Hand-over note after the visit

The customer is a small survey firm that flies instruments for research groups, one contract at a time. They want a solar-powered fixed-wing drone that can stay up by day and through a short summer night. Each is ordered for a single client, 2 a year in all.

**Flying**
- One person throws it from an open field. It comes down on grass; there is no strip.
- At most 8.5 kg in the air, payload included.
- Cruise near 10 m/s, descents to 20 m/s, gusts and pull-ups to 3 g.
- In midsummer it must last 9 hours without useful sun, payload switched off.
- Drive of 450 W for launch and climb: 2 N m at the propeller, 25 N of thrust. The tail sees 30 N in a pull-up.

**Payload**
- Their own sensor pod: 610 g, 15 W, 70 mm deep, fed from a main supply of 21.6 V nominal.
- It hangs under the aircraft on four M3 screws, 44 mm apart across the aircraft and 130 mm along it.
- The aircraft must balance fore and aft with or without it.

**Handling**
- Rigged span under 6.5 m, for their tent. Taken apart, nothing longer than 2.3 m, for their van.
- The cells travel as separate freight, so they must come out in the field with hand tools, with no wire undone and no glue broken.
- Whoever rigs it must be able to make the drive dead from outside.
- A safety pilot must be able to take over from the autopilot by radio. Beyond sight, it reports over a satellite link.
- Dry weather and strong sun; reckon with 45 °C air in closed spaces.

**Our side**
We are a prototype and model-making shop. We lay up no composites and have no balsa, so anything laminated must be bought to drawing.

---

**What the night asks for**

With the pod I plan on 7.58 kg, or 74 N. At a glide ratio of 20 (assumed) and 10 m/s, drag takes 74 / 20 × 10 = 37 W. At 60% drive efficiency that is 62 W, and about 6 W of electronics makes 68 W. Nine hours need 612 Wh, or 680 Wh if a tenth stays in the cells.

Six lithium-ion 18650 cells in series give 21.6 V. Ten such strings hold 60 × 3.6 V × 3.4 Ah = 734 Wh. Nine hold 661 Wh, which is too little.

**A plank wing, sized by its solar cells**

The cells are 125 mm square. Two rows of 44 give 88 cells and about 290 W in full sun. At half of that over 15 hours they yield 2,175 Wh. Flying, recharging and the pod take about 1,980 Wh. One row would give half the yield and fail.

So the chord is a constant 305 mm. A tapered wing would lose its second row towards the tips. The cells' pitch of 128 mm sets the span at 5.65 m. Wing area is 1.72 m², and at a lift coefficient of 1.2 the laden aircraft stalls near 7.7 m/s, which a running throw must reach.

The ailerons hinge 165 mm aft, in the gap between the rows, so each carries seven cells of the rear row.

**The battery goes inside the spar**

A battery in the fuselage is easy to reach, but the wing must then lift it from the middle. At 1 g, half the wing's lift is 37 N at 1.41 m, or 52 N m at the root. The 18 cells in each outer panel weigh 8.4 N at about 1.97 m and take 16.5 N m off that.

Bending is carried by four carbon caps, 8 × 0.5 mm, with a second moment near 2,500 mm⁴. At 3 g their stress is about 580 MPa, against 850 MPa without the outer cells' relief.

The cells also set the tube. A cell is 18.6 mm across at most. With sleeve, leads and an insulating jacket the stick is 24.6 mm, in a bore of 25.1 mm. The 26.2 mm tube and its caps leave 3.3 mm of rib above and below in a 34 mm section. The tube's plies cross at 45° to carry torsion. I estimate flutter near 50 m/s, still to be tested.

**Where the wing comes apart**

Dihedral of 5° starts 1.28 m from the middle. A joint there would make the centre panel 2.56 m long, too long for the van. The joints are at 0.896 m instead: a 1.79 m centre panel and two outer panels of 2.0 m with their joiners.

The joiner is a 25 × 1 mm tube in 7075 aluminium. At 3 g, ignoring the panel's own weight, it carries 73 N m; with a section modulus of 435 mm³ that is 168 MPa. The bent 6061 elbow at the dihedral break sees 107 MPa. Two steel pins 185 mm apart set each panel's incidence, and dog-point screws in their grooves lock it.

**Ribs and skins without balsa**

Most ribs are 2 mm spruce at 64 mm pitch, cut on the laser with the grain along the chord. Plywood ribs carry the aileron servos, the payload, its skid and the panel joints. Spruce costs weight, so the long ribs are slotted. A 0.3 mm polycarbonate shell forms the leading edge, 0.1 mm polyester carries the cells, and 0.05 mm film closes the underside.

**A propeller that folds for the grass**

The propeller's radius is 330 mm and the belly lies 39 mm under the thrust line. Fixed blades would need legs of some 290 mm. Folding blades let it land on its belly.

Direct drive would need 2 N m from the motor itself. A 5:1 gearbox cuts that to 0.4 N m, which a 35 mm motor gives. The set delivers 1.9 N m continuously and 2.4 N m at peak, so full torque is for launch and climb only. At 2,000 rpm a 32 g blade, with its mass taken at half radius, pulls 232 N; its 3 mm pin in double shear sees 16 MPa. The rear gearbox bearing passes the thrust to an aluminium bulkhead, which pulls against a lip in the pod's nose.

**A light tail, high up**

The tailplane stands on the fin, clear of the grass, and moves as a whole. Its pivot is 78 mm back on a 285 mm chord, 7 mm behind the quarter chord. So 30 N makes 0.2 N m, and the linkage halves that to 0.1 N m at a servo rated at 0.25 N m.

The same 30 N bends the carbon boom with 28 N m at the pod, about 89 MPa. Every 100 g in the tail moves the balance 17 mm aft, hence 0.03 mm film and thin-rimmed ribs.

An aileron at 10 m/s, with a hinge coefficient of 0.25, needs 0.27 N m, or 0.16 N m at its servo. At 20 m/s that becomes 0.64 N m, over the servo's 0.6 N m peak, so the autopilot must limit throws at speed, and so must the safety pilot's transmitter, whose commands bypass it.

**The pod and its payload**

A laminated pod would need moulds for two aircraft a year. I print it in nylon instead, in three lengths with a 1.2 mm wall, joined by 8 mm spigots. The hatch's rear screw stands in a slot, because two long prints differ in length.

The payload hangs on two plywood ribs, 0.53 m left of the middle, since the fuselage takes the centre. Its screws centre 133 mm aft, at 44% of the chord, close to the aircraft's own balance at 43%. The price is 3.2 N m of roll, or 3.5 N m with the skid, about a degree of aileron.

On the grass a 70 mm pod has only 10 mm under it, and the aircraft, leaning to that side as it stops, would rest on it. So a printed skid, 90 mm deep, stands 0.77 m out on a third such rib. At rest it bears 3.5 / 0.77 = 4.5 N and holds the wing 10 mm higher there, which leaves 10 + 10 × 0.53 / 0.77 = 17 mm under the pod. Two screws free it for clean flights. Its 5 cm² of front drag with about 0.03 N. At 60% drive efficiency that is 0.5 W, so the night asks for 685 Wh instead of 680 Wh.

**Three supplies and their leads**

Each wing panel has its own solar string, tracker and battery stick, because the panels face the sun differently. A diode on each tracker keeps one pack from charging another, and a 15 A fuse guards its lead.

Leads run through the ribs' holes and join at keyed plugs as the panels go on. Tail leads run inside the boom. Rubber grommets keep battery leads off the carbon. An arming plug on the pod's left cuts the drive, and a master plug on the right wakes the packs.

**Building and servicing**

Carbon tubes, blades, drive and most electronics are bought; the tracker and power boards are made to our own layout. Spars get caps and docks first, then ribs in a comb jig, edges, leads, skins and cells. Pod and boom are bonded, the tail goes on, then the wing is bolted down, the skid is screwed under it and the equipment goes in through the hatch. Battery sticks slide on to keyed docks and are held by screwed stops: the outer ones come out at the tips, the centre one at its right end with that panel off.

**Check against the brief**

- Mass, 8.5 kg: 6.97 kg without the pod but with its skid, 7.58 kg laden by the budget. Spruce could bring it to about 8.1 kg; to be weighed.
- Hand launch and 10 m/s cruise: to be flown. Laden cruise needs a lift coefficient of 0.70.
- 20 m/s: to be tested, with limited aileron throw.
- 3 g: on paper the caps' 580 MPa stand against about 1,000 MPa for such tape in compression, the joiner's 168 MPa against a yield near 500 MPa and the elbow's 107 MPa against 240 MPa; the panel joints need a load test.
- Nine-hour night: to be tested. The margin is thin and rests on the glide ratio and the mass: at 8.1 kg the night asks for about 727 of the 734 Wh, which is only just enough.
- 2 N m: met for short periods, within the 2.4 N m peak. 450 W: met only as power drawn. On 21.6 V the shaft can't pass 450 × 21.6 / 5 = 1,944 rpm, so 2 N m gives less than 407 W at the propeller. This stays open: if the customer, still to be asked, means shaft power, the motor must be wound for well over 500 rpm a volt instead of 450.
- 25 N thrust: to be tested.
- 30 N on the tail: boom (89 MPa, where such tubes take 300 MPa or more) and servo hold by calculation; the bonded fin is to be load-tested.
- Payload of 610 g and 15 W on the given screws: met, at 44 × 130 mm and with 0.7 A on a branch fused at 2 A.
- Balance: payload position met. The margin, 43% against a neutral point near 52%, is an estimate for flight test.
- Grass landing: to be tested, clean and with the payload, and with a folded blade caught under the belly. About 80 mm is free under the payload's screws, and the skid keeps a 70 mm pod 17 mm off level ground. But it reaches 10 mm lower than the belly, so with level wings it touches first and pulls the aircraft to the left. How hard that swing loads the skid's rib sideways is part of the test.
- Span 5.65 m, longest item 2.03 m: met.
- Cells out with hand tools: met for the 60 main cells, once some tape is peeled off. Missed for the avionics' small reserve pack, which lies under the tray and has to be unplugged. Before release it must be made to slide on to a keyed dock of its own, held only by a screwed door in the pod's wall. Whether the thin wall round that opening still stands a belly landing has to be worked out.
- Drive made dead from outside, pilot's takeover, satellite link: provided; takeover and link to be tested.
- 45 °C air and strong sun: to be tested. Such cells may usually be charged only up to 45 °C, which leaves nothing for their own heat: the spars need cooling air, or cells rated for hotter charging. The trackers' rectifiers may reach 120 °C, to be checked against their rating. The plastic skins must be of sun-stable grades.
- Two a year, nothing laminated in-house: met for tubes and blades. The caps' tape is bonded on here, so it must be bought cured to the tube's curve.

The changes due before release aren't in the model yet. The reserve pack still lies under the tray, without its keyed dock and screwed door. The spars have no cooling air, and the parts list doesn't yet ask for cells rated for hotter charging, for caps cured to the tube's curve or for sun-stable skins.

design.py (build123d, millimetres) builds the pieces and their assembly, and ends with product, the parts list, where each made piece names the folder of its shop programs. Its other words: bodies: what moves as one, the first standing still; joins: how the copies of a body hold; joints: a tree, each at 0 in the pose drawn; flexible: thin and springy; stops: copies that meet at the end of a range; loops: pins that close a linkage; couples: gears, screws, belts and cables; cables: drawn only; order: each copy with the way it comes from, and how far; show: about six seconds of the product at work; yearly: how many are made in a year; spec: the ratings, loads, sizes and flows of such a product; drives: what moves each axis; tools: tool points with their payload; balances: it walks, flies, swims or balances; unit: two parts of one bought reducer or screw. Part 1 of 4:

FILE: design.py
"""A hand-launched solar aircraft of 5.65 m span, with its battery inside the wing spar."""

import math
from collections import defaultdict, namedtuple

from build123d import *


# x runs toward the left wing and y aft from the wing's leading edge. Heights in the pod and tail are over the thrust line.

# ---------------------------------------------------------------- Wing
CHORD = 305
WING_UPPER = [(4, 40), (28, 24), (85, 13.5), (400, 18.8), (1550, 5.45)]  # radius and turn of each arc, from the nose
WING_LOWER = [(4, 52), (16, 25), (130, 10), (500, 5.2)]
WING_Z, INCIDENCE, DIHEDRAL = 59, 3, 5
CELL, CELL_PITCH, CELL_CORNER, CELL_T = 125, 128, 12.5, 0.35
CELL_ROWS = {"front": 32, "rear": 174.5}
JOINT_X, KINK_X = 7 * CELL_PITCH, 10 * CELL_PITCH
KINK_HALF, TIP_S = 3, 1545  # stations s run along a raised panel from its kink
STUB = KINK_X - KINK_HALF - JOINT_X
RAISED = TIP_S - KINK_HALF
RIB_PITCH, RIB_T, PLY_T = 64, 2, 3
STUB_RIBS = (32, 110)  # each side of the stub's middle
NOSE_Y, SHELL_Y, EDGE_Y = 3, 31, 295  # where the ribs start, the leading edge shell ends and the ribs end
SKIN_Y, FILM_Y = 21, 12  # the shell lies flush in a rebate of the ribs; the upper skin and the lower film lap it from here
NOTCH_Y = 9.5  # the nose strip is let into a notch in each rib
SCARF = 20  # length of the glue joint between a rib and its trailing edge
LIGHTENING = [(169, 8.4, 50, 20), (226, 5.5, 48, 10)]  # y, z, length, height
KINK_PEG = (245, 5.5, 9.6)  # y, z, diameter: it enters the end of a rib's rear slot and sets the raised part's incidence
STRINGER_W, STRINGER_H = 4, 3
SHELL_T, SKIN_T, FILM_T, TAPE_T = 0.3, 0.1, 0.05, 0.08
JOINT_TAPE_W, HINGE_TAPE_W = 19, 14
SPAR_Y, SPAR_Z, SPAR_D, SPAR_BORE = 90, 8, 26.2, 25.1  # its plies lie at 45 degrees to its axis, both ways, and take the torsion; the caps take the bending
CAP_T, CAP_ARC, CAP_ANGLES = 0.5, 34, (20, -20, 160, 200)
LEAD_SLOT, GROMMET_T = (14, 12), 1  # battery leads leave the spar here
GLUE = 0.2  # play across a bonded seat in a cut or drilled hole; printed seats have it on each side
NOSE_HOLE, FRONT_DUCT, REAR_DUCT = (28, 3.5, 16), (54, 7, 14), (125, 9, 18)  # y, z, diameter
TUBE_D, TUBE_WALL, JOINER_L, ELBOW_LEG, ELBOW_R = 25, 1, 170, 70, 150
JOINER_X = JOINT_X - 75  # how far it reaches into the centre spar
EDGE_BREAK, JOINER_CHAMFER = 0.3, 0.5  # lead-ins
PINS = [(40, 4.5), (225, 5.8)]  # y, z of the locating pins
PIN_D, PIN_L, PIN_PLAY, RUN = 4, 36, 0.1, 0.05  # RUN is the play in a reamed hole
SOCKET_D, SOCKET_L, SOCKET_NECK, LOCK_AT = 12, 16, 7, 11
LOCK_SCREW, DOG_POINT = (3, 5), (2, 1)  # ISO 4028
PIN_GROOVE_D, PIN_GROOVE_W = 2.8, DOG_POINT[0] + 0.2
JOINT_PLUG, SADDLE_PLUG = (22, 10, 12), (20, 16, 6)
SADDLE_X, BOLT_D, BOLT_HEAD = 20, 5, 10.5
BOLTS = [(19, 7, 25), (165, 15, 30)]  # y, height of the seat, length
SADDLE_PLUG_Z = -7.5
RAIL_X, RAIL_W, RAIL_Y, RAIL_PROUD, RAIL_INSERTS = (505, 549), 6, (SHELL_Y + 0.5, 272), 0.6, (68, 198)
SKID_X, SKID_FOOT, SKID_FOOT_T, SKID_SEAT = 12 * RIB_PITCH, (60, 206), 4, 3  # outboard of the sensor pod, on a payload rib of its own
SKID_WEB, SKID_SOLE, SKID_SOLE_T = (78, 182), [(128, 75), (150, 90), (178, 90)], 3  # the sole's corners: y, and depth under the wing
SKID_W = (10, 3, 12)  # foot, web and sole
PAYLOAD_PLUG, PAYLOAD_RIB, PAYLOAD_Y = (12, 7, 6), 9 * RIB_PITCH, 211  # the sensor pod's supply: a socket beside the rails, taped over when flown clean
PITOT_X, STATIC_X, PITOT_OUT, PROBE_D = -468, -492, 112, 3
PROBE_IN, PROBE_BORE, STATIC_HOLES, HOSE_D = 24, 1.4, (8 * PROBE_D, 0.6), 4  # the static tube's holes: from its nose, and their size
PRESSURE, PRESSURE_RIB = (13, 14, 8), -7 * RIB_PITCH  # the sensor behind the two tubes
PRESSURE_AT, BARB_L, BARB_PITCH = (PRESSURE_RIB - RIB_T / 2, 68.5, 4), 7, 7
SENSOR_BAY_W, SENSOR_BAY_Y = 52, (33.5, 78)
INSERT_D, INSERT_DEPTH = 4, 6  # the hole for an M3 insert or threaded bush
THERMOMETER_X = 48
TIP_SCREWS, LIGHT_AT = 20, (128, 11)
TRACKER_X = 6.5 * RIB_PITCH  # the centre panel's tracker bay
SOLAR_LEADS_Y, SOLAR_LEADS_IN = (150, 182), 24  # the strings' terminals, from a panel's end
COVER_LAP = 2.5  # each cover is taped over its opening

# ---------------------------------------------------------------- Ailerons and servos
HINGE_Y, HINGE_GAP, HINGE_SPAR_T, AILERON_BEVEL = 165, 1, 2, 18
SPLIT_S, SPLIT_GAP = 5 * CELL_PITCH, 2
AILERON = TIP_S - SPLIT_S - SPLIT_GAP / 2
AILERON_UP, AILERON_DOWN = 35, 15  # 25 up to roll, 35 as spoilers
SERVO_S, SERVO_AT, ARM_BIAS = 20 * RIB_PITCH, (123.5, 5), 14
SERVO_L, SERVO_W, SERVO_BELOW, SERVO_ABOVE, SERVO_OFFSET = 35, 15, 20, 10, 9.5
LUG_PITCH, LUG_L, LUG_T = 43, 49, 2
SPLINE_D, SPLINE_TEETH, SPLINE_TOP = 5, 15, 14
LUG_BUSH_D, LUG_BUSH_FLANGE = 3.2, (5, 0.6)
SERVO_BAY_Y = (102.5, 161)  # open underneath, outboard of the servo's rib
ARM_L, ARM_T, ARM_Z = 25, 2, 14.5
CLEVIS_W, CLEVIS_SLOT, CLEVIS_L, CLEVIS_PIN, ROD_D, ROD_SHORT, ROD_THREAD = 5, 9, 16, 2, 2, 20, 9
CLIP_GROOVE, CLIP_D, CLIP_T, CLIP_AT = 1.5, 4, 0.4, CLEVIS_W + 0.1  # DIN 6799
HORN_T, HORN_R = 2, 3.2
AILERON_HORN = ([(177.8, -6.4), (176, 16.5), (200, 16.5), (200, -5.5)], (167, -19))  # root, eye
TORQUE_TUBE, TORQUE_D, TORQUE_BORE, AILERON_SLOT = (188, 7.3), 12, 11.2, (222, 5.7, 44, 10)

# ---------------------------------------------------------------- Battery
BATTERY_D, BATTERY_L, IN_SERIES = 18.6, 65.3, 6  # 18650 cells at their largest
LINK_T, LINK, LINK_TAG = 0.6, (7, 10), (2, 9.2)  # a folded strip between two cells, and the width and reach of its tag
SLEEVE_D, TAP_WINDOW, TAB_T, TAB_D, TAB_W = 19, (7, 2.4), 0.2, 10, 3
JACKET_D, JACKET_T = 24.6, 0.1  # insulates a whole stick from the carbon spar
SPACER_D, SPACER_WEB, CUP_L, LANES_ARC = 24.2, 2, 5, 124
CELLS_L = IN_SERIES * (BATTERY_L + LINK_T) - LINK_T
STRING_PITCH = CELLS_L + 2 * TAB_T + SPACER_WEB  # the jig's pitch; with shorter cells a string only enters its cups less far
STRINGS = {"Centre": 4, "Outer": 3}
STICK_PLUG_D, STICK_PLUG_L, STICK_SOCKET_L, STICK_KEY = 21.5, 13, 8, (15, 11)
STICK_L = {name: STICK_SOCKET_L + SPACER_WEB + strings * STRING_PITCH for name, strings in STRINGS.items()}
BUS_R, BUS_D, TAP_D = 10.7, 2, 0.6
BUS_ANGLE, FUSE_ANGLE, TAP_ANGLES = 48, 32, (18, 9, 0, -9, -18)  # lanes round a stick, from aft; minus and the thermistor lie opposite the first two
FUSE, THERMISTOR, THERMISTOR_AT = (12, 22), (5, 12), 100  # length and arc
DOCK_L, DOCK_GAP = 16, 1  # a dock is bonded in the spar, just clear of the joiner or the elbow
DOCK_X, DOCK_S = JOINER_X - DOCK_GAP - DOCK_L, ELBOW_LEG + DOCK_GAP + DOCK_L
PAD_T, PAD_SQUEEZE = 6, 2  # the foam pad is drawn free; its stop squeezes it, and so holds the stick on its plug
STOP_L = TIP_S - (DOCK_S + STICK_L["Outer"] + PAD_T - PAD_SQUEEZE)
STOP_FLANGE, STOP_STEM = 3, 15
CENTRE_STOP_L, STOP_HANDLE, STOP_INSERT_R, STOP_SCREW_ANGLE = 12, (9, 3, 18), 12, 55  # its screw comes up from behind, clear of the spar's caps
STOP_SCREW_X, STOP_WINDOW = DOCK_X - (STICK_L["Centre"] + PAD_T - PAD_SQUEEZE + CENTRE_STOP_L / 2), (8, 14)

# ---------------------------------------------------------------- Boards
BOARD_T, BOARD_CORNER, BOARD_HOLE, PILOT_D = 1.6, 2, 2.4, 1.7
TRACKER, TRACKER_Y, TRACKER_Z = (56, 64), 194, 1.5
TRACKER_HOLES = [(x, y) for x in (-24.5, 24.5) for y in (-8, 28.5)]
TRACKER_PLUGS = {"solar": -18, "battery": 0, "bus": 18}  # XT30 sockets along the front edge
TRACKER_DATA, TRACKER_PAYLOAD, PH_PITCH = (15, 26), (4.5, 23.5), 2
BAY_Y, BAY_RIM, CARRIER_T, CARRIER_LUG = (128, 227), 4, 2.4, 5.5
BAY_W = RIB_PITCH - RIB_T - 2 * CARRIER_T
GUARD, GUARD_AT = (38, 16, 4), (8, 138, -3.5)
POWER, POWER_AT = (38, 106), (0, -315, -15)
POWER_HOLES = [(x, y) for x in (-15.5, 15.5) for y in (-27, 28)]
POWER_PLUGS = {"bus": -9, "arming": 9}  # XT60 sockets along the rear edge
POWER_PORTS = {"motor": (7, -6), "servos": (14.6, -16), "avionics": (14.6, -38), "reserve": (-14.3, 1.7)}
XT30_PITCH, XT30_Z, XT30_REACH = 5, 2.7, 12.5  # between its pins, its height, and from its pins to the board's edge
XT60_PITCH, XT60_Z, XT60_REACH = 7.2, 4.2, 16

# ---------------------------------------------------------------- Pod
POD_ROWS = [  # y, half width, bottom, top, height of the widest line, fullness of the back
    (-442, 19.5, -19.5, 19.5, 0, 2),
    (-410, 24.5, -24.5, 25.5, 0, 2),
    (-350, 29, -30, 37, 0, 2.1),
    (-250, 33.5, -36, 50, 3, 2.2),
    (-140, 36.5, -39, 59, 6, 2.3),
    (-40, 38, -39, 65, 10, 2.5),
    (40, 37, -35, 67, 14, 2.8),
    (130, 32, -28, 63, 16, 2.8),
    (220, 26, -21, 57, 14, 2.6),
    (305, 20, -16, 45, 8, 2.3),
    (350, 16.5, -15, 27, 3, 2.1),
    (396, 14.5, -14.5, 14.5, 0, 2),
]
POD_FRONT, POD_END = POD_ROWS[0][0], POD_ROWS[-1][0]
POD_SEAMS = (-64, 200)
POD_WALL, SPIGOT_L, PRINT_PLAY = 1.2, 8, 0.25
FRAMES, FRAME_T, FRAME_DEPTH = [(-30, 57), (19, 42), (85, 36)], 2, 8  # y and the top of its opening
HATCH_AT, HATCH_SLOPE, HATCH_L, HATCH_GAP, DECK_T, DECK_W = (0, -372, 24), 2.7, 296, 0.3, 1.5, 4.5
HATCH_SCREWS, HATCH_SEAT = (10, HATCH_L - 9), 2
HATCH_SLOT, HATCH_REAR_GAP = 2, 0.8  # the rear screw's slot and the gap behind it take up the scatter in length of hatch and pod
VENT_AT, VENT_D = (-418, -6), 11
OUTLET_Y, OUTLET = 148, (12, 30)
ARMING_AT, ARMING, ARMING_X = (-84, -8), (16, 8), (25, 37)
SWITCHES = {1: "Arming", -1: "Master"}  # the master plug lies opposite the arming plug
LIP_T, LIP_BORE = 1.5, 32.5
TRAY_EDGE, TRAY_Z = [(19.5, -312), (25.2, -200), (28, -93)], 6  # it lifts out through the hatch
TRAY_SCREWS = [(-21.5, -166), (21.5, -166)]
LEDGES = [(-256, 19.7), (TRAY_SCREWS[0][1], 18), (-100, 24)]  # y, and half the gap between a pair
CABLE_WAY = (17, -187, 22, 9)  # x, y, length, width
FOAM_T = 3
Unit = namedtuple("Unit", "width length height y z")  # a bought unit on the centre line: its sizes, its middle and its underside
CONTROLLER = Unit(26, 48, 11, -286, TRAY_Z + PLY_T)
MULTIPLEXER = Unit(40, 28, 8, -228, TRAY_Z + PLY_T)
RECEIVER = Unit(22, 26, 10, MULTIPLEXER.y, MULTIPLEXER.z + MULTIPLEXER.height)
PATCH = Unit(25, 25, 7, RECEIVER.y, RECEIVER.z + RECEIVER.height)  # the modem's aerial, under the nylon hatch
WHISKER_L, WHISKER_D, WHISKER_ANGLE = 31, 1.2, 35  # quarter waves at 2.4 GHz
INERTIAL = Unit(24, 34, 11, -186, TRAY_Z + PLY_T + FOAM_T)
AUTOPILOT = Unit(36, 50, 18, -124, TRAY_Z + PLY_T + FOAM_T)
SERVO_PLUGS, SERVO_PLUGS_X = (7, 20, 14), 16.5  # two rows stand on the multiplexer
AUTOPILOT_PLUGS, INERTIAL_PLUG = (30, 5, 11), (14, 4, 6)  # in the autopilot's two ends, and the inertial unit's rear
STAND_H, STAND_T, STAND_POSTS, STAND_POST_D, STAND_PEG = 31, 1.5, (44, 30), 4, 2.6
SATNAV = Unit(38, 38, 8, AUTOPILOT.y, TRAY_Z + PLY_T + STAND_H)
RESERVE = Unit(28, 58, 16, -226, -30)
MODEM = Unit(32, 44, 10, -167, -29)
RANGEFINDER, LENS_D, LENS_PITCH = Unit(18, 42, 14, -113, -33), 11, 18

# ---------------------------------------------------------------- Drive
PROP_R, PROP_PITCH, PROP_Y = 330, 600, -454
AXIS_Z = PROP_R  # the thrust line over the floor
BULKHEAD_D, BULKHEAD_T, GEAR_PILOT, GEAR_PCD = 36, 3, 16, 25
GEAR_Y = POD_FRONT + LIP_T + BULKHEAD_T
GEAR_D, GEAR_L, GEAR_RATIO, SHAFT_D, SHAFT_FLAT = 32, 24, 5, 6, 2.5
BEARING_D, BEARING_W, BEARINGS = 13, 5, (-3, 5.5)  # 686 ball bearings
MOTOR_D, MOTOR_L, MOTOR_FLANGE, MOTOR_EAR, EAR_W, EAR_ANGLE = 35, 41, 5, 20.7, 9.6, 50
DUCT_GAP, DUCT_WALL, DUCT_H, DUCT_ARCS, DUCT_PAST, PHASE_PITCH = 0.8, 0.9, 3, (34, 28), 4, 2.8  # the lead guard
YOKE_W, YOKE_T, FOLD_R, FOLD_PIN = 16, 12, 26, 3
FOLDS = {"upper": 82.9, "lower": 86.8}  # a blade folds until it lies on the hatch or on the belly
YOKE_PLAY, YOKE_SCREW, YOKE_SCREW_L = 0.02, 5, 6
ROOT_W, ROOT_R, ROOT_L, ROOT_PLAY = 8, 4.5, 10, 0.6
ROOT_HOLE, STOP_RISE, HEEL_LAND = FOLD_PIN + RUN, 0.35, 2.5  # only its heel touches the fork's floor
BLADE_ROWS = [  # radius, chord, thickness
    (44, 13, 7.5), (58, 21, 7), (76, 31, 6.2), (100, 39, 5.4), (130, 43, 4.7), (165, 43, 4.1),
    (200, 40, 3.6), (235, 35, 3), (270, 28, 2.4), (298, 21, 1.9), (318, 14, 1.5), (PROP_R, 7, 1.2),
]
BLADE_TRAIL = 3.5  # trailing edge behind the pin, so that a folded blade clears the pod
SPINNER_D, SPINNER_L, SPINNER_Y, SPINNER_LAND, SPINNER_NOSE, SPINNER_R = 39, 37, -443, 5, 8, 52
SPINNER_BORE, SPINNER_SEAT = (35.5, 28), 25
SPINNER_FLOOR, SPINNER_SLOT = SPINNER_Y - PROP_Y + YOKE_T / 2, YOKE_W + 0.4

# ---------------------------------------------------------------- Boom and tail
BOOM_Y, BOOM_D = (170, 1545), (26.5, 17)
BOOM_WALL, BOOM_SEATS = 0.7, (14, 20)
FIN_Y, FIN_CHORD, FIN_ARCS = 1252, 291, [(4, 50), (26, 32), (600, 5.4), (250, 6.5)]
FIN_FOOT, FIN_ROOT, FIN_TOP = (5, 17), 11, 343
FOOT_WALL, FOOT_POCKETS = 1, [(35, 67), (81, 131), (133, 187)]
FOOT_DUCT = (24, 16, 6)  # y, length, width: the leads leave the boom ahead of the fin's spar
TAIL_FILM_T, RIB_RIM = 0.03, 2.2  # the tail is built light, so that the aircraft balances
FIN_WINDOWS, TAIL_WINDOWS = [(12, 38), (46, 65), (127, 176)], [(11, 69), (87, 148), (152, 216)]
FIN_RIBS, FIN_NOSE_Y, FIN_DUCT = (62, 140, 188, 235, 300), 4, (116, 14)
FIN_SPAR_Y, FIN_SPAR_D, FIN_SPAR_BORE, FIN_SPAR_H = 74, 10, 8.4, (-8, 343)
COVER_Y, COVER_H = (15, 72), (70.5, 114.5)  # to pass the rudder servo
RUDDER_Y, RUDDER_BEVEL, RUDDER_SLANT, RUDDER_THROW, RUDDER_EDGE_Y = 193, 27, 9, 25, 283
RUDDER_SERVO, ELEVATOR_SERVO = (91, 33.5, 0), (277, 100, 9.5)  # height, y, offset to the right
RUDDER_HORN = ([(203.5, -6.6), (201, 3), (222, 3), (222, -5)], (193, -20))
SERVO_RIB_H, SERVO_RIB_END, SERVO_CARRIER_Y = 114, 84, (18, 68.5)
POST_W, POST_Z, POST_SCREW_H, POST_EDGE, EAR_T = 5.6, (-4, 3), 99, 3.5, 2.5  # the rudder servo's carrier is screwed to two posts
RADIO, RADIO_AT, RADIO_BAY = (26, 44, 7), (44, -9), ((20, 68), (30, 61.5))  # behind a cover on the right: y and z, then the opening's y and height
RADIO_H = FIN_RIBS[0] - (RIB_T + RADIO[0]) / 2
TAIL_PLUG, TAIL_PLUG_Y, TAIL_PLUG_H = (8, 24, 4), 46, {"rudder": 52, "elevator": 42}  # in the servos' leads
DIPOLE_Y, DIPOLE_D, DIPOLE_H = 182, 3, (45, 335)
TAIL_CHORD, TAIL_ARCS = 285, [(2.5, 50), (20, 24), (110, 12), (450, 6.85)]
TAIL_RIBS, TAIL_PITCH = 24, 44
TAIL_SPAN = (TAIL_RIBS - 1) * TAIL_PITCH + RIB_T
TAIL_NOSE_Y, TAIL_EDGE_Y = 3, 277
TAIL_SHELL_Y, TAIL_LIP_Y, TAIL_LAP = 84, 22, 10  # the leading edge shell ends on top and underneath, and the films lap it
TAIL_SPAR_Y, TAIL_SPAR_D, TAIL_SPAR_BORE = 78, 10, 9
PIVOT_Y, PIVOT_H, PIVOT_DROP, PIVOT_D, ELEVATOR_THROW = FIN_Y + FIN_SPAR_Y, 354, 21, 4, 12
HEAD_W, HEAD_R, HEAD_L = 12, 6, 27
BUSH_D, BUSH_L, BUSH_FLANGE, BUSH_FLANGE_T, BUSH_PLAY = 6, 5, 8, 1, 0.04
CRADLE_W, CRADLE_RING, CRADLE_EAR, CRADLE_FLOOR = 20, 7, 4.5, 7.5
CRADLE_SLOT = HEAD_W + 2 * BUSH_FLANGE_T + 0.2
ELEVATOR_HORN = ([(117, -8.8), (117, 4), (141, 4), (141, -7.6)], (129, -PIVOT_DROP))

ON_BASE = (Align.CENTER, Align.CENTER, Align.MIN)
HANGING = (Align.CENTER, Align.CENTER, Align.MAX)


def sin(degrees):
    return math.sin(math.radians(degrees))


def cos(degrees):
    return math.cos(math.radians(degrees))


def tan(degrees):
    return math.tan(math.radians(degrees))


def solve(function, low, high):
    """Where a function that changes sign between low and high is zero."""
    rising = function(high) > function(low)
    for _ in range(50):
        middle = (low + high) / 2
        low, high = (low, middle) if (function(middle) > 0) == rising else (middle, high)
    return middle


# ================================================================ Aerofoils, ribs, strips and skins
class Aerofoil:
    """A section of tangent arcs that run out straight. s is measured round it from the nose, positive over the top."""

    def __init__(self, upper, lower):
        self.arcs = {1: upper, -1: lower}

    def point(self, s, out=0):
        side, y, z, heading, left = 1 if s >= 0 else -1, 0, 0, 90, abs(s)
        for radius, turn in self.arcs[side]:
            turn = min(turn, math.degrees(left / radius))
            y += radius * (sin(heading) - sin(heading - turn))
            z += radius * (cos(heading - turn) - cos(heading))
            heading, left = heading - turn, left - radius * math.radians(turn)
        return y + left * cos(heading) - out * sin(heading), side * (z + left * sin(heading) + out * cos(heading))

    def s(self, y, side=1):
        return side * solve(lambda s: self.point(side * s)[0] - y, 0, 400)

    def at(self, y, side=1, out=0):
        return self.point(self.s(y, side), out)

    def aftward(self, side):
        """The direction in which one side runs out."""
        slope = 90 - sum(turn for _, turn in self.arcs[side])
        return Vector(0, cos(slope), side * sin(slope))

    def stretches(self, s0, s1):
        """Start, end and radius (None where it is straight) of each stretch between s0 and s1."""
        whole = []
        for side, arcs in self.arcs.items():
            s = arcs[0][0] * math.radians(arcs[0][1])
            for radius, turn in arcs[1:]:
                whole.append((*sorted((side * s, side * (s := s + radius * math.radians(turn)))), radius))
            whole.append((*sorted((side * s, side * 400)), None))
        whole.append((max(b for a, b, _ in whole if b < 0), min(a for a, b, _ in whole if a > 0), self.arcs[1][0][0]))
        return sorted((max(a, s0), min(b, s1), radius) for a, b, radius in whole if min(b, s1) - max(a, s0) > 1e-6)

    def edges(self, s0, s1, out=0):
        return [
            Edge.make_three_point_arc(*(self.point(s, out) for s in (a, (a + b) / 2, b))) if radius else Edge.make_line(self.point(a, out), self.point(b, out))
            for a, b, radius in self.stretches(s0, s1)
        ]

    def band(self, s0, s1, inner, outer):
        """The section of a skin that lies on the aerofoil."""
        ends = [Edge.make_line(self.point(s, inner), self.point(s, outer)) for s in (s0, s1)]
        return upright(self.edges(s0, s1, inner) + self.edges(s0, s1, outer) + ends)

    def face(self, front, rear, bevel=0, scarf=0):
        """The aerofoil between two stations; a bevel lays the front edge back underneath, and a scarf undercuts the rear edge."""
        lower_front, lower_rear = self.bevelled(front, bevel), rear - scarf
        ends = [Edge.make_line(self.at(rear), self.at(lower_rear, -1))]
        if not front:
            return upright(self.edges(self.s(lower_rear, -1), self.s(rear)) + ends)
        ends.append(Edge.make_line(self.at(front), self.at(lower_front, -1)))
        return upright(self.edges(self.s(front), self.s(rear)) + self.edges(self.s(lower_rear, -1), self.s(lower_front, -1)) + ends)

    def hollow(self, front, rear, rim):
        """The room inside a rim, between two stations."""
        (a, b), (c, d) = (sorted(self.s(y, side) for y in (front, rear)) for side in (1, -1))
        ends = [Edge.make_line(self.point(s, -rim), self.point(t, -rim)) for s, t in ((a, d), (b, c))]
        return upright(self.edges(a, b, -rim) + self.edges(c, d, -rim) + ends)

    def bevelled(self, y, bevel):
        """Where a face that starts on top at y and leans back by bevel meets the underside."""
        return solve(lambda low: low - y - (self.at(y)[1] - self.at(low, -1)[1]) * tan(bevel), y - 1, y + 30) if bevel else y

    def corners(self, front, rear, bevel=0):
        """The section of a strip that fills the aerofoil between two stations."""
        return [self.at(front), self.at(self.bevelled(front, bevel), -1), self.at(self.bevelled(rear, bevel), -1), self.at(rear)]

    def trailing(self, front, chord):
        """The section of a trailing edge, scarfed to the ribs."""
        return [self.at(front), self.at(front - SCARF, -1), self.at(chord, -1), self.at(chord)]

    def nose(self, rear, out=0):
        """The section of a nose strip: six corners inside the aerofoil."""
        stations = (rear, 0.3 * rear, 0.03 * rear)
        return [self.at(y, 1, out) for y in stations] + [self.at(y, -1, out) for y in stations[::-1]]

    def rebate(self, top, under, depth):
        """The room of a leading edge shell that lies flush, and of all that is outside it."""
        return self.band(self.s(under, -1), self.s(top), -depth, 1)


def upright(edges):
    """The face inside a ring of edges, looking along +z."""
    face = Face(Wire(edges))
    return face if face.normal_at().Z > 0 else -face


WING = Aerofoil(WING_UPPER, WING_LOWER)
FIN = Aerofoil(FIN_ARCS, FIN_ARCS)  # its top is the fin's left side, and its x points down
TAIL = Aerofoil(TAIL_ARCS, TAIL_ARCS)

Strip = namedtuple("Strip", "corners length")
Skin = namedtuple("Skin", "foil s0 s1 thickness x0 x1 windows holes out slant", defaults=((), (), 0, 0))


def sawn(strip):
    """A wooden strip along x."""
    with BuildPart() as piece:
        with BuildSketch(Plane.YZ):
            Polygon(*strip.corners, align=None)
        extrude(amount=strip.length / 2, both=True)
    return piece.part


def covering(skin):
    """A thin sheet on an aerofoil. Windows are (x0, x1, s0, s1) and holes (x, s, d); a slant trims its x0 end."""
    foil, inner, outer = skin.foil, skin.out, skin.out + skin.thickness
    with BuildPart() as piece:
        extrude(Plane.YZ.offset(skin.x0) * foil.band(skin.s0, skin.s1, inner, outer), amount=skin.x1 - skin.x0)
        for x0, x1, s0, s1 in skin.windows:
            extrude(Plane.YZ.offset(x0) * foil.band(s0, s1, inner - 1, outer + 1), amount=x1 - x0, mode=Mode.SUBTRACT)
        for x, s, d in skin.holes:
            middle, above = Vector(x, *foil.point(s)), Vector(x, *foil.point(s, 1))
            with Locations(Plane(middle, z_dir=above - middle)):
                Cylinder(d / 2, 4, mode=Mode.SUBTRACT)
        if skin.slant:
            split(bisect_by=Plane((skin.x0, RUDDER_Y, 0), z_dir=(cos(skin.slant), -sin(skin.slant), 0)))
    return piece.part


def plate(sketch, thickness):
    """A flat piece across x."""
    with BuildPart() as piece:
        extrude(Plane.YZ * sketch, amount=thickness / 2, both=True)
    return piece.part


def tube(outside, bore, length, slot_x=None, grown=0):
    """A tube along x; a spar has a slot in its rear wall for leads."""
    with BuildPart() as piece:
        with BuildSketch(Plane.YZ):
            Circle(outside / 2)
            Circle(bore / 2, mode=Mode.SUBTRACT)
        extrude(amount=length / 2, both=True)
        if slot_x is not None:
            with BuildSketch(Plane.XZ):
                with Locations((slot_x, 0)):
                    SlotOverall(*(size + grown for size in LEAD_SLOT))
            extrude(amount=-outside, mode=Mode.SUBTRACT)
    return piece.part


def sector(inner, outer, arc):
    """Part of a ring, centred on the first axis."""
    with BuildSketch() as outline:
        Circle(outer)
        Circle(inner, mode=Mode.SUBTRACT)
        Polygon((0, 0), *[(2 * outer * cos(angle), 2 * outer * sin(angle)) for angle in (-arc / 2, 0, arc / 2)], align=None, mode=Mode.INTERSECT)
    return outline.sketch


# ================================================================ Wing structure
STRINGER_EDGES = [WING.at(y, 1, -SHELL_T) for y in (SHELL_Y, SHELL_Y - STRINGER_W)]
STRINGER = STRINGER_EDGES + [(y, z - STRINGER_H) for y, z in STRINGER_EDGES[::-1]]
NOSE_STRIP = [(NOTCH_Y, 0), *(WING.at(y, side, -SHELL_T) for y, side in ((NOSE_Y, 1), (NOSE_Y / 4, 1), (0, 1), (NOSE_Y / 4, -1), (NOSE_Y, -1)))]
TRAILING_EDGE = WING.trailing(EDGE_Y, CHORD)
FIXED_Y, AILERON_Y = HINGE_Y - HINGE_GAP / 2, HINGE_Y + HINGE_GAP / 2
NOSE_RIB_Y, AILERON_RIB_Y = FIXED_Y - HINGE_SPAR_T, AILERON_Y + HINGE_SPAR_T
FIXED_S, AILERON_S = SPLIT_S - SPLIT_GAP / 2, SPLIT_S + SPLIT_GAP / 2
FIN_END_Y, RUDDER_FRONT_Y = RUDDER_Y - HINGE_GAP / 2, RUDDER_Y + HINGE_GAP / 2
FIN_RIB_Y, RUDDER_RIB_Y = FIN_END_Y - HINGE_SPAR_T, RUDDER_FRONT_Y + HINGE_SPAR_T
FIN_HEIGHT = FIN_TOP - FIN_FOOT[1]
RUDDER_SPAR_TOP = FIN_TOP - 2
RUDDER_EDGE_TOP = FIN_TOP - math.ceil((FIN_CHORD - RUDDER_Y) * tan(RUDDER_SLANT))

STRIPS = {
    "Centre nose strip": Strip(NOSE_STRIP, 2 * JOINT_X),
    "Stub nose strip": Strip(NOSE_STRIP, STUB),
    "Outer nose strip": Strip(NOSE_STRIP, RAISED),
    "Centre stringer": Strip(STRINGER, 2 * JOINT_X),
    "Stub stringer": Strip(STRINGER, STUB),
    "Outer stringer": Strip(STRINGER, RAISED),
    "Centre trailing edge": Strip(TRAILING_EDGE, 2 * JOINT_X),
    "Stub trailing edge": Strip(TRAILING_EDGE, STUB),
    "Outer trailing edge": Strip(TRAILING_EDGE, FIXED_S - KINK_HALF),
    "Aileron trailing edge": Strip(TRAILING_EDGE, AILERON),
    "Hinge spar": Strip(WING.corners(NOSE_RIB_Y, FIXED_Y), TIP_S - FIXED_S),
    "Aileron spar": Strip(WING.corners(AILERON_Y, AILERON_RIB_Y, AILERON_BEVEL), AILERON),
    "Fin nose strip": Strip(FIN.nose(FIN_NOSE_Y), FIN_HEIGHT),
    "Fin post": Strip(FIN.corners(FIN_RIB_Y, FIN_END_Y), FIN_HEIGHT),
    "Rudder spar": Strip(FIN.corners(RUDDER_FRONT_Y, RUDDER_RIB_Y, RUDDER_BEVEL), RUDDER_SPAR_TOP - FIN_ROOT),
    "Rudder trailing edge": Strip(FIN.trailing(RUDDER_EDGE_Y, FIN_CHORD), RUDDER_EDGE_TOP - FIN_ROOT),
    "Tail nose strip": Strip(TAIL.nose(TAIL_NOSE_Y, -SKIN_T), TAIL_SPAN),
    "Tail trailing edge": Strip(TAIL.trailing(TAIL_EDGE_Y, TAIL_CHORD), TAIL_SPAN),
}
PROBES_X = (PITOT_X, STATIC_X, THERMOMETER_X)


def make_strip(name):
    return sawn(STRIPS[name])


def make_centre_nose_strip():
    with BuildPart() as piece:
        add(make_strip("Centre nose strip"))
        with BuildSketch(Plane.XZ):
            with Locations(*[(x, 0) for x in PROBES_X]):
                Circle((PROBE_D + GLUE) / 2)
        extrude(amount=-NOTCH_Y, mode=Mode.SUBTRACT)
    return piece.part


def rib_outline(rear=EDGE_Y, ducts=(FRONT_DUCT, REAR_DUCT), holes=(), windows=(), slots=()):
    """A wing rib, rebated for the shell, notched for its strips and keyed on the spar's caps. Holes are (y, z, d), windows and slots (y, z, length, height)."""
    cap_reach = max(CAP_ANGLES[:2]) + CAP_ARC / 2 + 1
    with BuildSketch() as outline:
        add(WING.face(NOSE_Y, rear, scarf=SCARF if rear == EDGE_Y else 0))
        add(WING.rebate(SHELL_Y, SHELL_Y, SHELL_T), mode=Mode.SUBTRACT)
        Polygon(*NOSE_STRIP[:2], WING.at(NOSE_Y, 1, 1), (0, 0), WING.at(NOSE_Y, -1, 1), NOSE_STRIP[-1], align=None, mode=Mode.SUBTRACT)
        Polygon(*[(y, z + 1) for y, z in STRINGER[:2]], *STRINGER[2:], align=None, mode=Mode.SUBTRACT)
        with Locations((SPAR_Y, SPAR_Z)):
            Circle(SPAR_D / 2 + GLUE / 2, mode=Mode.SUBTRACT)
            add(cap_notches(cap_reach), mode=Mode.SUBTRACT)
        for y, z, d in (*ducts, *holes):
            with Locations((y, z)):
                Circle(d / 2, mode=Mode.SUBTRACT)
        for y, z, length, height in windows:
            with Locations((y, z)):
                Rectangle(length, height, mode=Mode.SUBTRACT)
        for y, z, length, height in slots:
            with Locations((y, z)):
                SlotOverall(length, height, mode=Mode.SUBTRACT)
    return outline.sketch


def cap_notches(reach):
    radius = SPAR_D / 2 + CAP_T + GLUE / 2
    with BuildSketch() as notches:
        Circle(radius)
        Rectangle(2 * radius * sin(reach), 4 * radius, mode=Mode.INTERSECT)
    return notches.sketch


def servo_cutout(y, z):
    """The window and the holes for two screw bushes, for a servo whose output is at y, z."""
    middle = y + SERVO_OFFSET
    return dict(windows=[(middle, z, SERVO_L + 0.4, SERVO_W + 0.4)], holes=[(middle + way * LUG_PITCH / 2, z, LUG_BUSH_D + GLUE) for way in (-1, 1)])


def make_wing_rib():
    return plate(rib_outline(slots=LIGHTENING), RIB_T)


def make_nose_rib():
    return plate(rib_outline(NOSE_RIB_Y), RIB_T)


def make_saddle_rib():
    return plate(rib_outline(slots=LIGHTENING[1:]), PLY_T)


def make_joint_rib():
    window = (*REAR_DUCT[:2], JOINT_PLUG[0] + 2 * GLUE, JOINT_PLUG[1] + 2 * GLUE)
    return plate(rib_outline(ducts=(), holes=[(*pin, SOCKET_NECK + GLUE) for pin in PINS], windows=[window], slots=LIGHTENING[:1]), PLY_T)


LIGHT_LEAD_Z = 18.5  # over the aileron servo


def make_servo_rib():
    return plate(rib_outline(NOSE_RIB_Y, (FRONT_DUCT, (REAR_DUCT[0], LIGHT_LEAD_Z, 4)), **servo_cutout(*SERVO_AT)), PLY_T)


def make_tip_rib():
    bushes = [(SPAR_Y + way * TIP_SCREWS, SPAR_Z, INSERT_D + GLUE) for way in (-1, 1)]
    return plate(rib_outline(NOSE_RIB_Y, (), holes=[*bushes, (*LIGHT_AT, 5 + GLUE)]), PLY_T)


def make_aileron_end_rib():
    return plate(WING.face(AILERON_RIB_Y, EDGE_Y, AILERON_BEVEL, SCARF), RIB_T)


def make_aileron_rib():
    with BuildSketch() as outline:
        add(WING.face(AILERON_RIB_Y, EDGE_Y, AILERON_BEVEL, SCARF))
        with Locations(TORQUE_TUBE):
            Circle((TORQUE_D + GLUE) / 2, mode=Mode.SUBTRACT)
        with Locations(AILERON_SLOT[:2]):
            SlotOverall(*AILERON_SLOT[2:], mode=Mode.SUBTRACT)
    return plate(outline.sketch, RIB_T)


def make_torque_tube():
    """Carries the horn's moment along the aileron, between its end ribs."""
    return tube(TORQUE_D, TORQUE_BORE, AILERON - 2 * RIB_T)


def make_kink_rib():
    """A wedge that fills the dihedral break, flush with the skins. Its two pegs clock the ribs beside it."""
    side = Rot(0, -DIHEDRAL / 2, 0) * Pos(0, 0, -SPAR_Z) * Plane.YZ.location
    (y, z, length, height), peg_room = LIGHTENING[1], 16
    with BuildSketch() as outline:
        add(WING.face(0, CHORD))
        for *centre, d in (NOSE_HOLE, FRONT_DUCT, REAR_DUCT, (SPAR_Y, SPAR_Z, TUBE_D + 1)):
            with Locations(tuple(centre)):
                Circle(d / 2, mode=Mode.SUBTRACT)
        for slot in (LIGHTENING[0], (y - peg_room / 2, z, length - peg_room, height)):
            with Locations(slot[:2]):
                SlotOverall(*slot[2:], mode=Mode.SUBTRACT)
    with BuildPart() as piece:
        extrude(side * outline.sketch, amount=KINK_HALF, both=True)
        with Locations(side * Pos(*KINK_PEG[:2])):
            Cylinder(KINK_PEG[2] / 2, KINK_HALF + RIB_T, align=ON_BASE)
        chamfer(piece.edges().filter_by(GeomType.CIRCLE).filter_by(lambda edge: abs(edge.radius - KINK_PEG[2] / 2) < 0.01).sort_by(Axis.X)[-1], JOINER_CHAMFER)
        split(bisect_by=Plane.YZ)
        mirror(about=Plane.YZ)
    return piece.part


def underside(y, out=0):
    """A place on the wing's lower surface, with z pointing out of it."""
    point, below = Vector(0, *WING.at(y, -1, out)), Vector(0, *WING.at(y, -1, out + 1))
    return Plane(point, x_dir=(1, 0, 0), z_dir=below - point).location


def payload_rib_blank():
    with BuildSketch() as outline:
        add(rib_outline(slots=LIGHTENING))
        add(WING.band(*(WING.s(y, -1) for y in RAIL_Y[::-1]), -1, RAIL_PROUD))
    return plate(outline.sketch, RAIL_W)


def make_payload_rib():
    """A hard point for the sensor pod or its skid: its rail stands through the covering and holds two threaded bushes."""
    with BuildPart() as piece:
        add(payload_rib_blank())
        with Locations(*[underside(y, RAIL_PROUD) for y in RAIL_INSERTS]):
            Hole((INSERT_D + GLUE) / 2, INSERT_DEPTH)
    return piece.part


def make_skid():
    """Bears the left wing on the grass, so that the aircraft doesn't rest on the sensor pod."""
    foot_w, web_w, sole_w = SKID_W
    sole = [WING.at(y, -1, depth) for y, depth in SKID_SOLE]
    inside = [WING.at(y, -1, depth - SKID_SOLE_T) for y, depth in SKID_SOLE[::-1]]
    front, rear = (WING.at(y, -1, RAIL_PROUD + SKID_FOOT_T / 2) for y in SKID_WEB)
    with BuildSketch() as web:
        Polygon(front, *sole, rear, align=None)
    with BuildSketch() as runner:
        Polygon(*sole, *inside, align=None)
    with BuildPart() as piece:
        add(plate(WING.band(*(WING.s(y, -1) for y in SKID_FOOT[::-1]), RAIL_PROUD, RAIL_PROUD + SKID_FOOT_T), foot_w))
        add(plate(web.sketch, web_w))
        add(plate(runner.sketch, sole_w))
        with Locations(*[underside(y, RAIL_PROUD + SKID_SEAT) for y in RAIL_INSERTS]):
            Cylinder(3.2, 10, align=ON_BASE, mode=Mode.SUBTRACT)
            Hole(1.7)
    return piece.part


def make_front_bolt_block():
    y, seat, _ = BOLTS[0]
    with BuildSketch() as outline:
        add(WING.face(NOTCH_Y + 0.5, SHELL_Y - STRINGER_W - 0.5))
        add(WING.rebate(SHELL_Y, SHELL_Y, SHELL_T), mode=Mode.SUBTRACT)
    with BuildPart() as piece:
        add(plate(outline.sketch, 2 * SADDLE_X))
        with Locations((0, y, seat)):
            Cylinder(BOLT_HEAD / 2, 20, align=ON_BASE, mode=Mode.SUBTRACT)
            Hole(BOLT_D / 2 + 0.25)
    return piece.part


def make_rear_bolt_block():
    """The rear bolt's column, and the floor that carries the saddle plug."""
    y, seat, _ = BOLTS[1]
    with BuildSketch() as outline:
        add(WING.face(y - 9, y + 9))
        add(WING.band(WING.s(y, -1), WING.s(REAR_DUCT[0] - 14, -1), -4, 0))
    with BuildPart() as piece:
        add(plate(outline.sketch, 2 * SADDLE_X))
        with Locations((0, y, seat)):
            Cylinder(BOLT_HEAD / 2, 20, align=ON_BASE, mode=Mode.SUBTRACT)
            Hole(BOLT_D / 2 + 0.25)
        with Locations((0, REAR_DUCT[0], 0)):
            Box(SADDLE_PLUG[0] + 2 * GLUE, SADDLE_PLUG[1] + 2 * GLUE, 30, mode=Mode.SUBTRACT)
    return piece.part


STOP_SCREW = Pos(STOP_SCREW_X, 0, 0) * Rot(STOP_SCREW_ANGLE - 180, 0, 0)  # on the spar's axis, with z along the screw
SLOT_X, SLOT_S = DOCK_X + DOCK_L / 2, DOCK_S - DOCK_L / 2
RAISED_MIDDLE = KINK_HALF + RAISED / 2


def make_centre_spar():
    with BuildPart() as piece:
        add(tube(SPAR_D, SPAR_BORE, 2 * JOINT_X, SLOT_X))
        with Locations(STOP_SCREW):
            Cylinder(1.6, SPAR_D, align=ON_BASE, mode=Mode.SUBTRACT)
    return piece.part


def make_stub_spar():
    return tube(SPAR_D, SPAR_BORE, STUB)


def make_outer_spar():
    return tube(SPAR_D, SPAR_BORE, RAISED, SLOT_S - RAISED_MIDDLE)


def make_grommet():
    """Lines the slot in a spar, whose carbon would chafe and short the battery's leads."""
    length, width = LEAD_SLOT
    with BuildPart() as piece:
        with BuildSketch(Plane.XZ):
            SlotOverall(length + 3, width + 3)
            SlotOverall(length - 2 * GROMMET_T, width - 2 * GROMMET_T, mode=Mode.SUBTRACT)
        extrude(amount=-SPAR_D)
        add(tube(SPAR_D + GLUE + 2 * GROMMET_T, SPAR_BORE + GLUE, 2 * length), mode=Mode.INTERSECT)
        add(tube(SPAR_D + GLUE, BATTERY_D, 2 * length, 0, -2 * GLUE), mode=Mode.SUBTRACT)
    return piece.part


def make_spar_cap(length):
    """Unidirectional carbon tape, as it lies on top of the spar."""
    with BuildPart() as piece:
        with BuildSketch(Plane.YZ):
            Circle(SPAR_D / 2 + CAP_T)
            Circle(SPAR_D / 2, mode=Mode.SUBTRACT)
            Polygon((0, 0), *[(way * SPAR_D * tan(CAP_ARC / 2), SPAR_D) for way in (1, -1)], align=None, mode=Mode.INTERSECT)
        extrude(amount=length / 2, both=True)
    return piece.part


def make_joiner():
    with BuildPart() as piece:
        Cylinder(TUBE_D / 2, JOINER_L, align=ON_BASE)
        chamfer(piece.edges().filter_by(GeomType.CIRCLE), JOINER_CHAMFER)
        Hole(TUBE_D / 2 - TUBE_WALL)
    return piece.part


def make_elbow():
    ends = [(way * ELBOW_LEG * cos(DIHEDRAL / 2), ELBOW_LEG * sin(DIHEDRAL / 2)) for way in (-1, 1)]
    with BuildPart() as piece:
        with BuildLine(Plane.XZ) as path:
            FilletPolyline(ends[0], (0, 0), ends[1], radius=ELBOW_R)
        with BuildSketch(Plane(path.wire() @ 0, z_dir=path.wire() % 0)):
            Circle(TUBE_D / 2)
            Circle(TUBE_D / 2 - TUBE_WALL, mode=Mode.SUBTRACT)
        sweep(path=path.wire())
        chamfer([face.outer_wire().edge() for face in piece.faces().filter_by(GeomType.PLANE)], JOINER_CHAMFER)
    return piece.part


def make_pin_socket():
    """Its neck passes through a joint rib. The tapped hole takes the lock screw, or the pin's glue."""
    with BuildPart() as piece:
        Cylinder(SOCKET_D / 2, SOCKET_L, align=HANGING)
        Cylinder(SOCKET_NECK / 2, PLY_T, align=ON_BASE)
        chamfer(piece.edges().filter_by(GeomType.CIRCLE).sort_by(Axis.Z)[-1], EDGE_BREAK)
        Hole(PIN_D / 2)
        with Locations(Plane.YZ * Pos(0, -LOCK_AT)):
            Cylinder(LOCK_SCREW[0] / 2, SOCKET_D, align=ON_BASE, mode=Mode.SUBTRACT)
    return piece.part


PIN_GROOVES = [PIN_L / 2 + way * (PLY_T + LOCK_AT) for way in (1, -1)]


def make_locating_pin():
    """One groove takes the lock screw's dog point, and the other keys the pin's glue."""
    with BuildPart() as piece:
        Cylinder((PIN_D - PIN_PLAY) / 2, PIN_L, align=ON_BASE)
        chamfer(piece.edges().filter_by(GeomType.CIRCLE), JOINER_CHAMFER)
        with BuildSketch(Plane.XZ):
            with Locations(*[(PIN_GROOVE_D / 2, z) for z in PIN_GROOVES]):
                Rectangle(PIN_D, PIN_GROOVE_W, align=(Align.MIN, Align.CENTER))
        revolve(axis=Axis.Z, mode=Mode.SUBTRACT)
    return piece.part


# ================================================================ Skins and solar cells
def across(length):
    return -length / 2, length / 2


def shell(length, **cuts):
    return Skin(WING, WING.s(SHELL_Y, -1), WING.s(SHELL_Y), SHELL_T, *across(length), out=-SHELL_T, **cuts)


def upper_skin(x0, x1, front=SKIN_Y, **cuts):
    return Skin(WING, WING.s(front), WING.s(CHORD), SKIN_T, x0, x1, **cuts)


def lower_film(x0, x1, front=FILM_Y, **cuts):
    return Skin(WING, WING.s(CHORD, -1), WING.s(front, -1), FILM_T, x0, x1, **cuts)


def window(foil, x, width, front, rear, side=-1):
    return (x - width / 2, x + width / 2, *sorted((foil.s(front, side), foil.s(rear, side))))


def horn_window(foil, x, horn, front):
    root, _ = horn
    return window(foil, x, HORN_T + 1, front - 1, root[-1][0] + 1)


def lead_holes(*ends):
    return [(x, WING.s(y), 5) for x in ends for y in SOLAR_LEADS_Y]


def cover(foil, opening, thickness, out, **cuts):
    x0, x1, s0, s1 = (end + way * COVER_LAP for end, way in zip(opening, (-1, 1, -1, 1)))
    return Skin(foil, s0, s1, thickness, x0, x1, out=out, **cuts)


ARM_S = SERVO_S + PLY_T / 2 + ARM_Z
RUDDER_ARM_H = RUDDER_SERVO[0] - ARM_Z
ELEVATOR_ARM_X = -ELEVATOR_SERVO[2] - ARM_Z
LOCK_X = JOINT_X - PLY_T - LOCK_AT
AILERON_LOW_Y = WING.bevelled(AILERON_Y, AILERON_BEVEL)
RUDDER_RIGHT_Y = FIN.bevelled(RUDDER_FRONT_Y, RUDDER_BEVEL)
FIN_SPAN = (-FIN_TOP, -FIN_ROOT)
FIN_BAY = window(FIN, -sum(COVER_H) / 2, COVER_H[1] - COVER_H[0] - 2 * COVER_LAP, COVER_Y[0] + COVER_LAP, COVER_Y[1] - COVER_LAP, 1)
SERVO_BAY = window(WING, SERVO_S + RIB_PITCH / 2, RIB_PITCH - 2 * COVER_LAP, *SERVO_BAY_Y)
RADIO_OPENING = window(FIN, -sum(RADIO_BAY[1]) / 2, RADIO_BAY[1][1] - RADIO_BAY[1][0], *RADIO_BAY[0])
SENSOR_BAY = window(WING, PRESSURE_RIB - RIB_T / 2 - SENSOR_BAY_W / 2, SENSOR_BAY_W, *SENSOR_BAY_Y)
STOP_SCREW_Y = solve(lambda y: SPAR_Z - (y - SPAR_Y) / tan(STOP_SCREW_ANGLE) - WING.at(y, -1)[1], SPAR_Y, HINGE_Y)
STOP_OPENING = window(WING, STOP_SCREW_X, STOP_WINDOW[0], *(STOP_SCREW_Y + y for y in across(STOP_WINDOW[1])))
PAYLOAD_X = PAYLOAD_RIB - (RIB_T + PAYLOAD_PLUG[1]) / 2
PAYLOAD_OPENING = window(WING, PAYLOAD_X, PAYLOAD_PLUG[1] + 1, *(PAYLOAD_Y + y for y in across(PAYLOAD_PLUG[0] + 1)))
BAY_VENTS = [(x, WING.s(y, -1), 4) for x in (-12, 0, 12) for y in (BAY_Y[0] + 25, BAY_Y[1] - 8)]
CENTRE_LEADS_X, STUB_LEADS_X = JOINT_X - SOLAR_LEADS_IN, STUB / 2 - SOLAR_LEADS_IN

SKINS = {
    "Centre leading edge": shell(
        2 * JOINT_X,
        windows=[(x - 2, x + 2, -2, 2) for x in PROBES_X],
        holes=[(0, WING.s(BOLTS[0][0]), BOLT_HEAD + 1), (0, WING.s(BOLTS[0][0], -1), BOLT_D + 1.5)],
    ),
    "Stub leading edge": shell(STUB),
    "Outer leading edge": shell(RAISED),
    "Centre upper skin": upper_skin(
        *across(2 * JOINT_X),
        windows=[window(WING, 0, BOLT_HEAD + 1, SKIN_Y - 1, BOLTS[0][0] + BOLT_HEAD / 2 + 0.5, 1)],
        holes=[(0, WING.s(BOLTS[1][0]), BOLT_HEAD + 0.5), *lead_holes(CENTRE_LEADS_X)],
    ),
    "Stub upper skin": upper_skin(*across(STUB), holes=lead_holes(STUB_LEADS_X, -STUB_LEADS_X)),  # for either side: cells cover the spare holes
    "Outer upper skin": upper_skin(KINK_HALF, TIP_S, windows=[(FIXED_S, TIP_S + 1, WING.s(FIXED_Y), WING.s(CHORD + 1))]),
    "Aileron upper skin": upper_skin(*across(AILERON), AILERON_Y),
    "Centre film": lower_film(
        *across(2 * JOINT_X),
        windows=[
            *(window(WING, x, RAIL_W + 0.4, RAIL_Y[0] - 0.3, RAIL_Y[1] + 0.3) for x in (*RAIL_X, SKID_X)), SENSOR_BAY, STOP_OPENING, PAYLOAD_OPENING, window(WING, TRACKER_X, BAY_W, *BAY_Y),
            window(WING, 0, SADDLE_PLUG[0] + 2, REAR_DUCT[0] - SADDLE_PLUG[1] / 2 - 1, REAR_DUCT[0] + SADDLE_PLUG[1] / 2 + 1),
        ],
        holes=[*((0, WING.s(y, -1), BOLT_D + 1.5) for y, _, _ in BOLTS), *((side * LOCK_X, WING.s(y, -1), 5) for side in (1, -1) for y, _ in PINS)],
    ),
    "Stub film": lower_film(*across(STUB), windows=[window(WING, 0, BAY_W, *BAY_Y)]),

    "Tracker cover": cover(WING, window(WING, 0, BAY_W, *BAY_Y), SHELL_T, FILM_T, holes=BAY_VENTS),
    "Sensor cover": cover(WING, SENSOR_BAY, SHELL_T, FILM_T),
    "Screw patch": cover(WING, STOP_OPENING, TAPE_T, FILM_T),
    "Socket patch": cover(WING, PAYLOAD_OPENING, TAPE_T, FILM_T),
    "Outer film": lower_film(KINK_HALF, TIP_S, windows=[(FIXED_S, TIP_S + 1, WING.s(CHORD + 1, -1), WING.s(FIXED_Y, -1)), SERVO_BAY]),
    "Wing servo cover": cover(WING, SERVO_BAY, SHELL_T, FILM_T, windows=[window(WING, ARM_S, 9, SERVO_AT[0] - 19, SERVO_AT[0] + 24)]),
    "Aileron film": lower_film(AILERON_S, TIP_S, AILERON_LOW_Y, windows=[horn_window(WING, ARM_S, AILERON_HORN, AILERON_LOW_Y)]),
    "Fin left film": Skin(FIN, 0, FIN.s(FIN_END_Y), TAIL_FILM_T, *FIN_SPAN, windows=[FIN_BAY]),
    "Fin right film": Skin(
        FIN, FIN.s(FIN_END_Y, -1), 0, TAIL_FILM_T, *FIN_SPAN,
        windows=[
            RADIO_OPENING, window(FIN, -RUDDER_ARM_H, 6, RUDDER_SERVO[1] - 13, RUDDER_SERVO[1] + 13),
            window(FIN, SERVO_OFFSET - ELEVATOR_SERVO[0], LUG_L + 2, ELEVATOR_SERVO[1] - 9, ELEVATOR_SERVO[1] + 9),
        ],
    ),
    "Fin cover": cover(FIN, FIN_BAY, SHELL_T, TAIL_FILM_T),
    "Radio cover": cover(FIN, RADIO_OPENING, SHELL_T, TAIL_FILM_T),
    "Rudder left film": Skin(FIN, FIN.s(RUDDER_FRONT_Y), FIN.s(FIN_CHORD), TAIL_FILM_T, *FIN_SPAN, slant=RUDDER_SLANT),
    "Rudder right film": Skin(
        FIN, FIN.s(FIN_CHORD, -1), FIN.s(RUDDER_RIGHT_Y, -1), TAIL_FILM_T, *FIN_SPAN,
        windows=[horn_window(FIN, -RUDDER_ARM_H, RUDDER_HORN, RUDDER_RIGHT_Y)], slant=RUDDER_SLANT,
    ),
    "Tail leading edge": Skin(TAIL, TAIL.s(TAIL_LIP_Y, -1), TAIL.s(TAIL_SHELL_Y), SKIN_T, *across(TAIL_SPAN), out=-SKIN_T),
    "Tail upper film": Skin(TAIL, TAIL.s(TAIL_SHELL_Y - TAIL_LAP), TAIL.s(TAIL_CHORD), TAIL_FILM_T, *across(TAIL_SPAN)),
    "Tail lower film": Skin(
        TAIL, TAIL.s(TAIL_CHORD, -1), TAIL.s(TAIL_LIP_Y - TAIL_LAP, -1), TAIL_FILM_T, *across(TAIL_SPAN),
        windows=[window(TAIL, 0, CRADLE_W + 2, TAIL_SPAR_Y - 10, TAIL_SPAR_Y + 10), horn_window(TAIL, ELEVATOR_ARM_X, ELEVATOR_HORN, ELEVATOR_HORN[0][0][0])],
    ),
    "Joint tape": Skin(WING, WING.s(CHORD, -1), WING.s(SKIN_Y - 0.5), TAPE_T, *across(JOINT_TAPE_W), out=FILM_T),
    "Aileron hinge tape": Skin(WING, *(WING.s(HINGE_Y + y) for y in across(HINGE_TAPE_W)), TAPE_T, *across(AILERON), out=SKIN_T),
    "Rudder hinge tape": Skin(FIN, *(FIN.s(RUDDER_Y + y) for y in across(HINGE_TAPE_W)), TAPE_T, -RUDDER_SPAR_TOP, -FIN_ROOT, out=TAIL_FILM_T),
}


def make_skin(name):
    return covering(SKINS[name])


def make_right_skin(name):
    return mirror(make_skin(name), about=Plane.YZ)


def make_solar_module(row, cells):
    """A string of back-contact cells, joined by three tabs at each gap and curved to the wing."""
    s0 = WING.s(CELL_ROWS[row])
    front, rear = WING.point(s0)[0], WING.point(s0 + CELL)[0]
    with BuildSketch() as cell:
        Rectangle(CELL, rear - front + 1)
        chamfer(cell.vertices(), CELL_CORNER)
    with BuildSketch() as plan:
        with Locations((0, (front + rear) / 2)):
            with GridLocations(CELL_PITCH, 0, cells, 1):
                add(cell.sketch)
            with GridLocations(CELL_PITCH, 38, cells - 1, 3):
                Rectangle(CELL_PITCH - CELL + 2, 4)
    with BuildPart() as piece:
        extrude(Plane.YZ * WING.band(s0, s0 + CELL, SKIN_T, SKIN_T + CELL_T), amount=cells * CELL_PITCH / 2, both=True)
        extrude(plan.sketch, amount=40, both=True, mode=Mode.INTERSECT)
    return piece.part


# ================================================================ Battery sticks and trackers
def make_battery_cell():
    """Its plus is the button on top; a fibre ring covers the can's rim round it."""
    with BuildPart() as piece:
        Cylinder(BATTERY_D / 2, BATTERY_L - 1.2, align=ON_BASE)
        chamfer(piece.edges().filter_by(GeomType.CIRCLE), 0.4)
        Cylinder(3.3, BATTERY_L, align=ON_BASE)
        with BuildSketch(Plane.XY.offset(BATTERY_L - 1.2)):
            Circle(BATTERY_D / 2 - 0.6)
            Circle(4.5, mode=Mode.SUBTRACT)
        extrude(amount=0.3)
    return piece.part


LINKS_X = [n * (BATTERY_L + LINK_T) - (LINK_T + CELLS_L) / 2 for n in range(1, IN_SERIES)]  # from a string's middle


def make_cell_link():
    """Spot welded to two cells that lie side by side, then folded; its tag takes the balance tap."""
    with BuildSketch() as outline:
        RectangleRounded(*LINK, 1)
        Rectangle(*LINK_TAG[::-1], align=(Align.MIN, Align.CENTER))
    return plate(outline.sketch, LINK_T)


def make_cell_sleeve():
    """As shrunk on to its six cells, with a window over each link's tag."""
    with BuildPart() as piece:
        add(tube(SLEEVE_D, BATTERY_D, CELLS_L))
        with Locations(*[Pos(x, 0, 0) * Rot(angle - 90, 0, 0) for x, angle in zip(LINKS_X, TAP_ANGLES)]):
            Box(*TAP_WINDOW, SLEEVE_D, align=ON_BASE, mode=Mode.SUBTRACT)
    return piece.part


def make_cell_tab():
    with BuildSketch() as outline:
        Circle(TAB_D / 2)
        Rectangle(BUS_R + BUS_D / 2, TAB_W, align=(Align.MIN, Align.CENTER))
    return plate(outline.sketch, TAB_T)


def make_strap(length, arc):
    """A fuse or a thermistor, as it lies on the sleeve."""
    return plate(sector(SLEEVE_D / 2, BUS_R, arc), length)


def make_jacket(panel):
    return tube(JACKET_D, JACKET_D - 2 * JACKET_T, STICK_L[panel])


def disc(d, x0, x1):
    with BuildPart() as piece:
        with BuildSketch(Plane.YZ.offset(x0)):
            Circle(d / 2)
        extrude(amount=x1 - x0)
    return piece.part
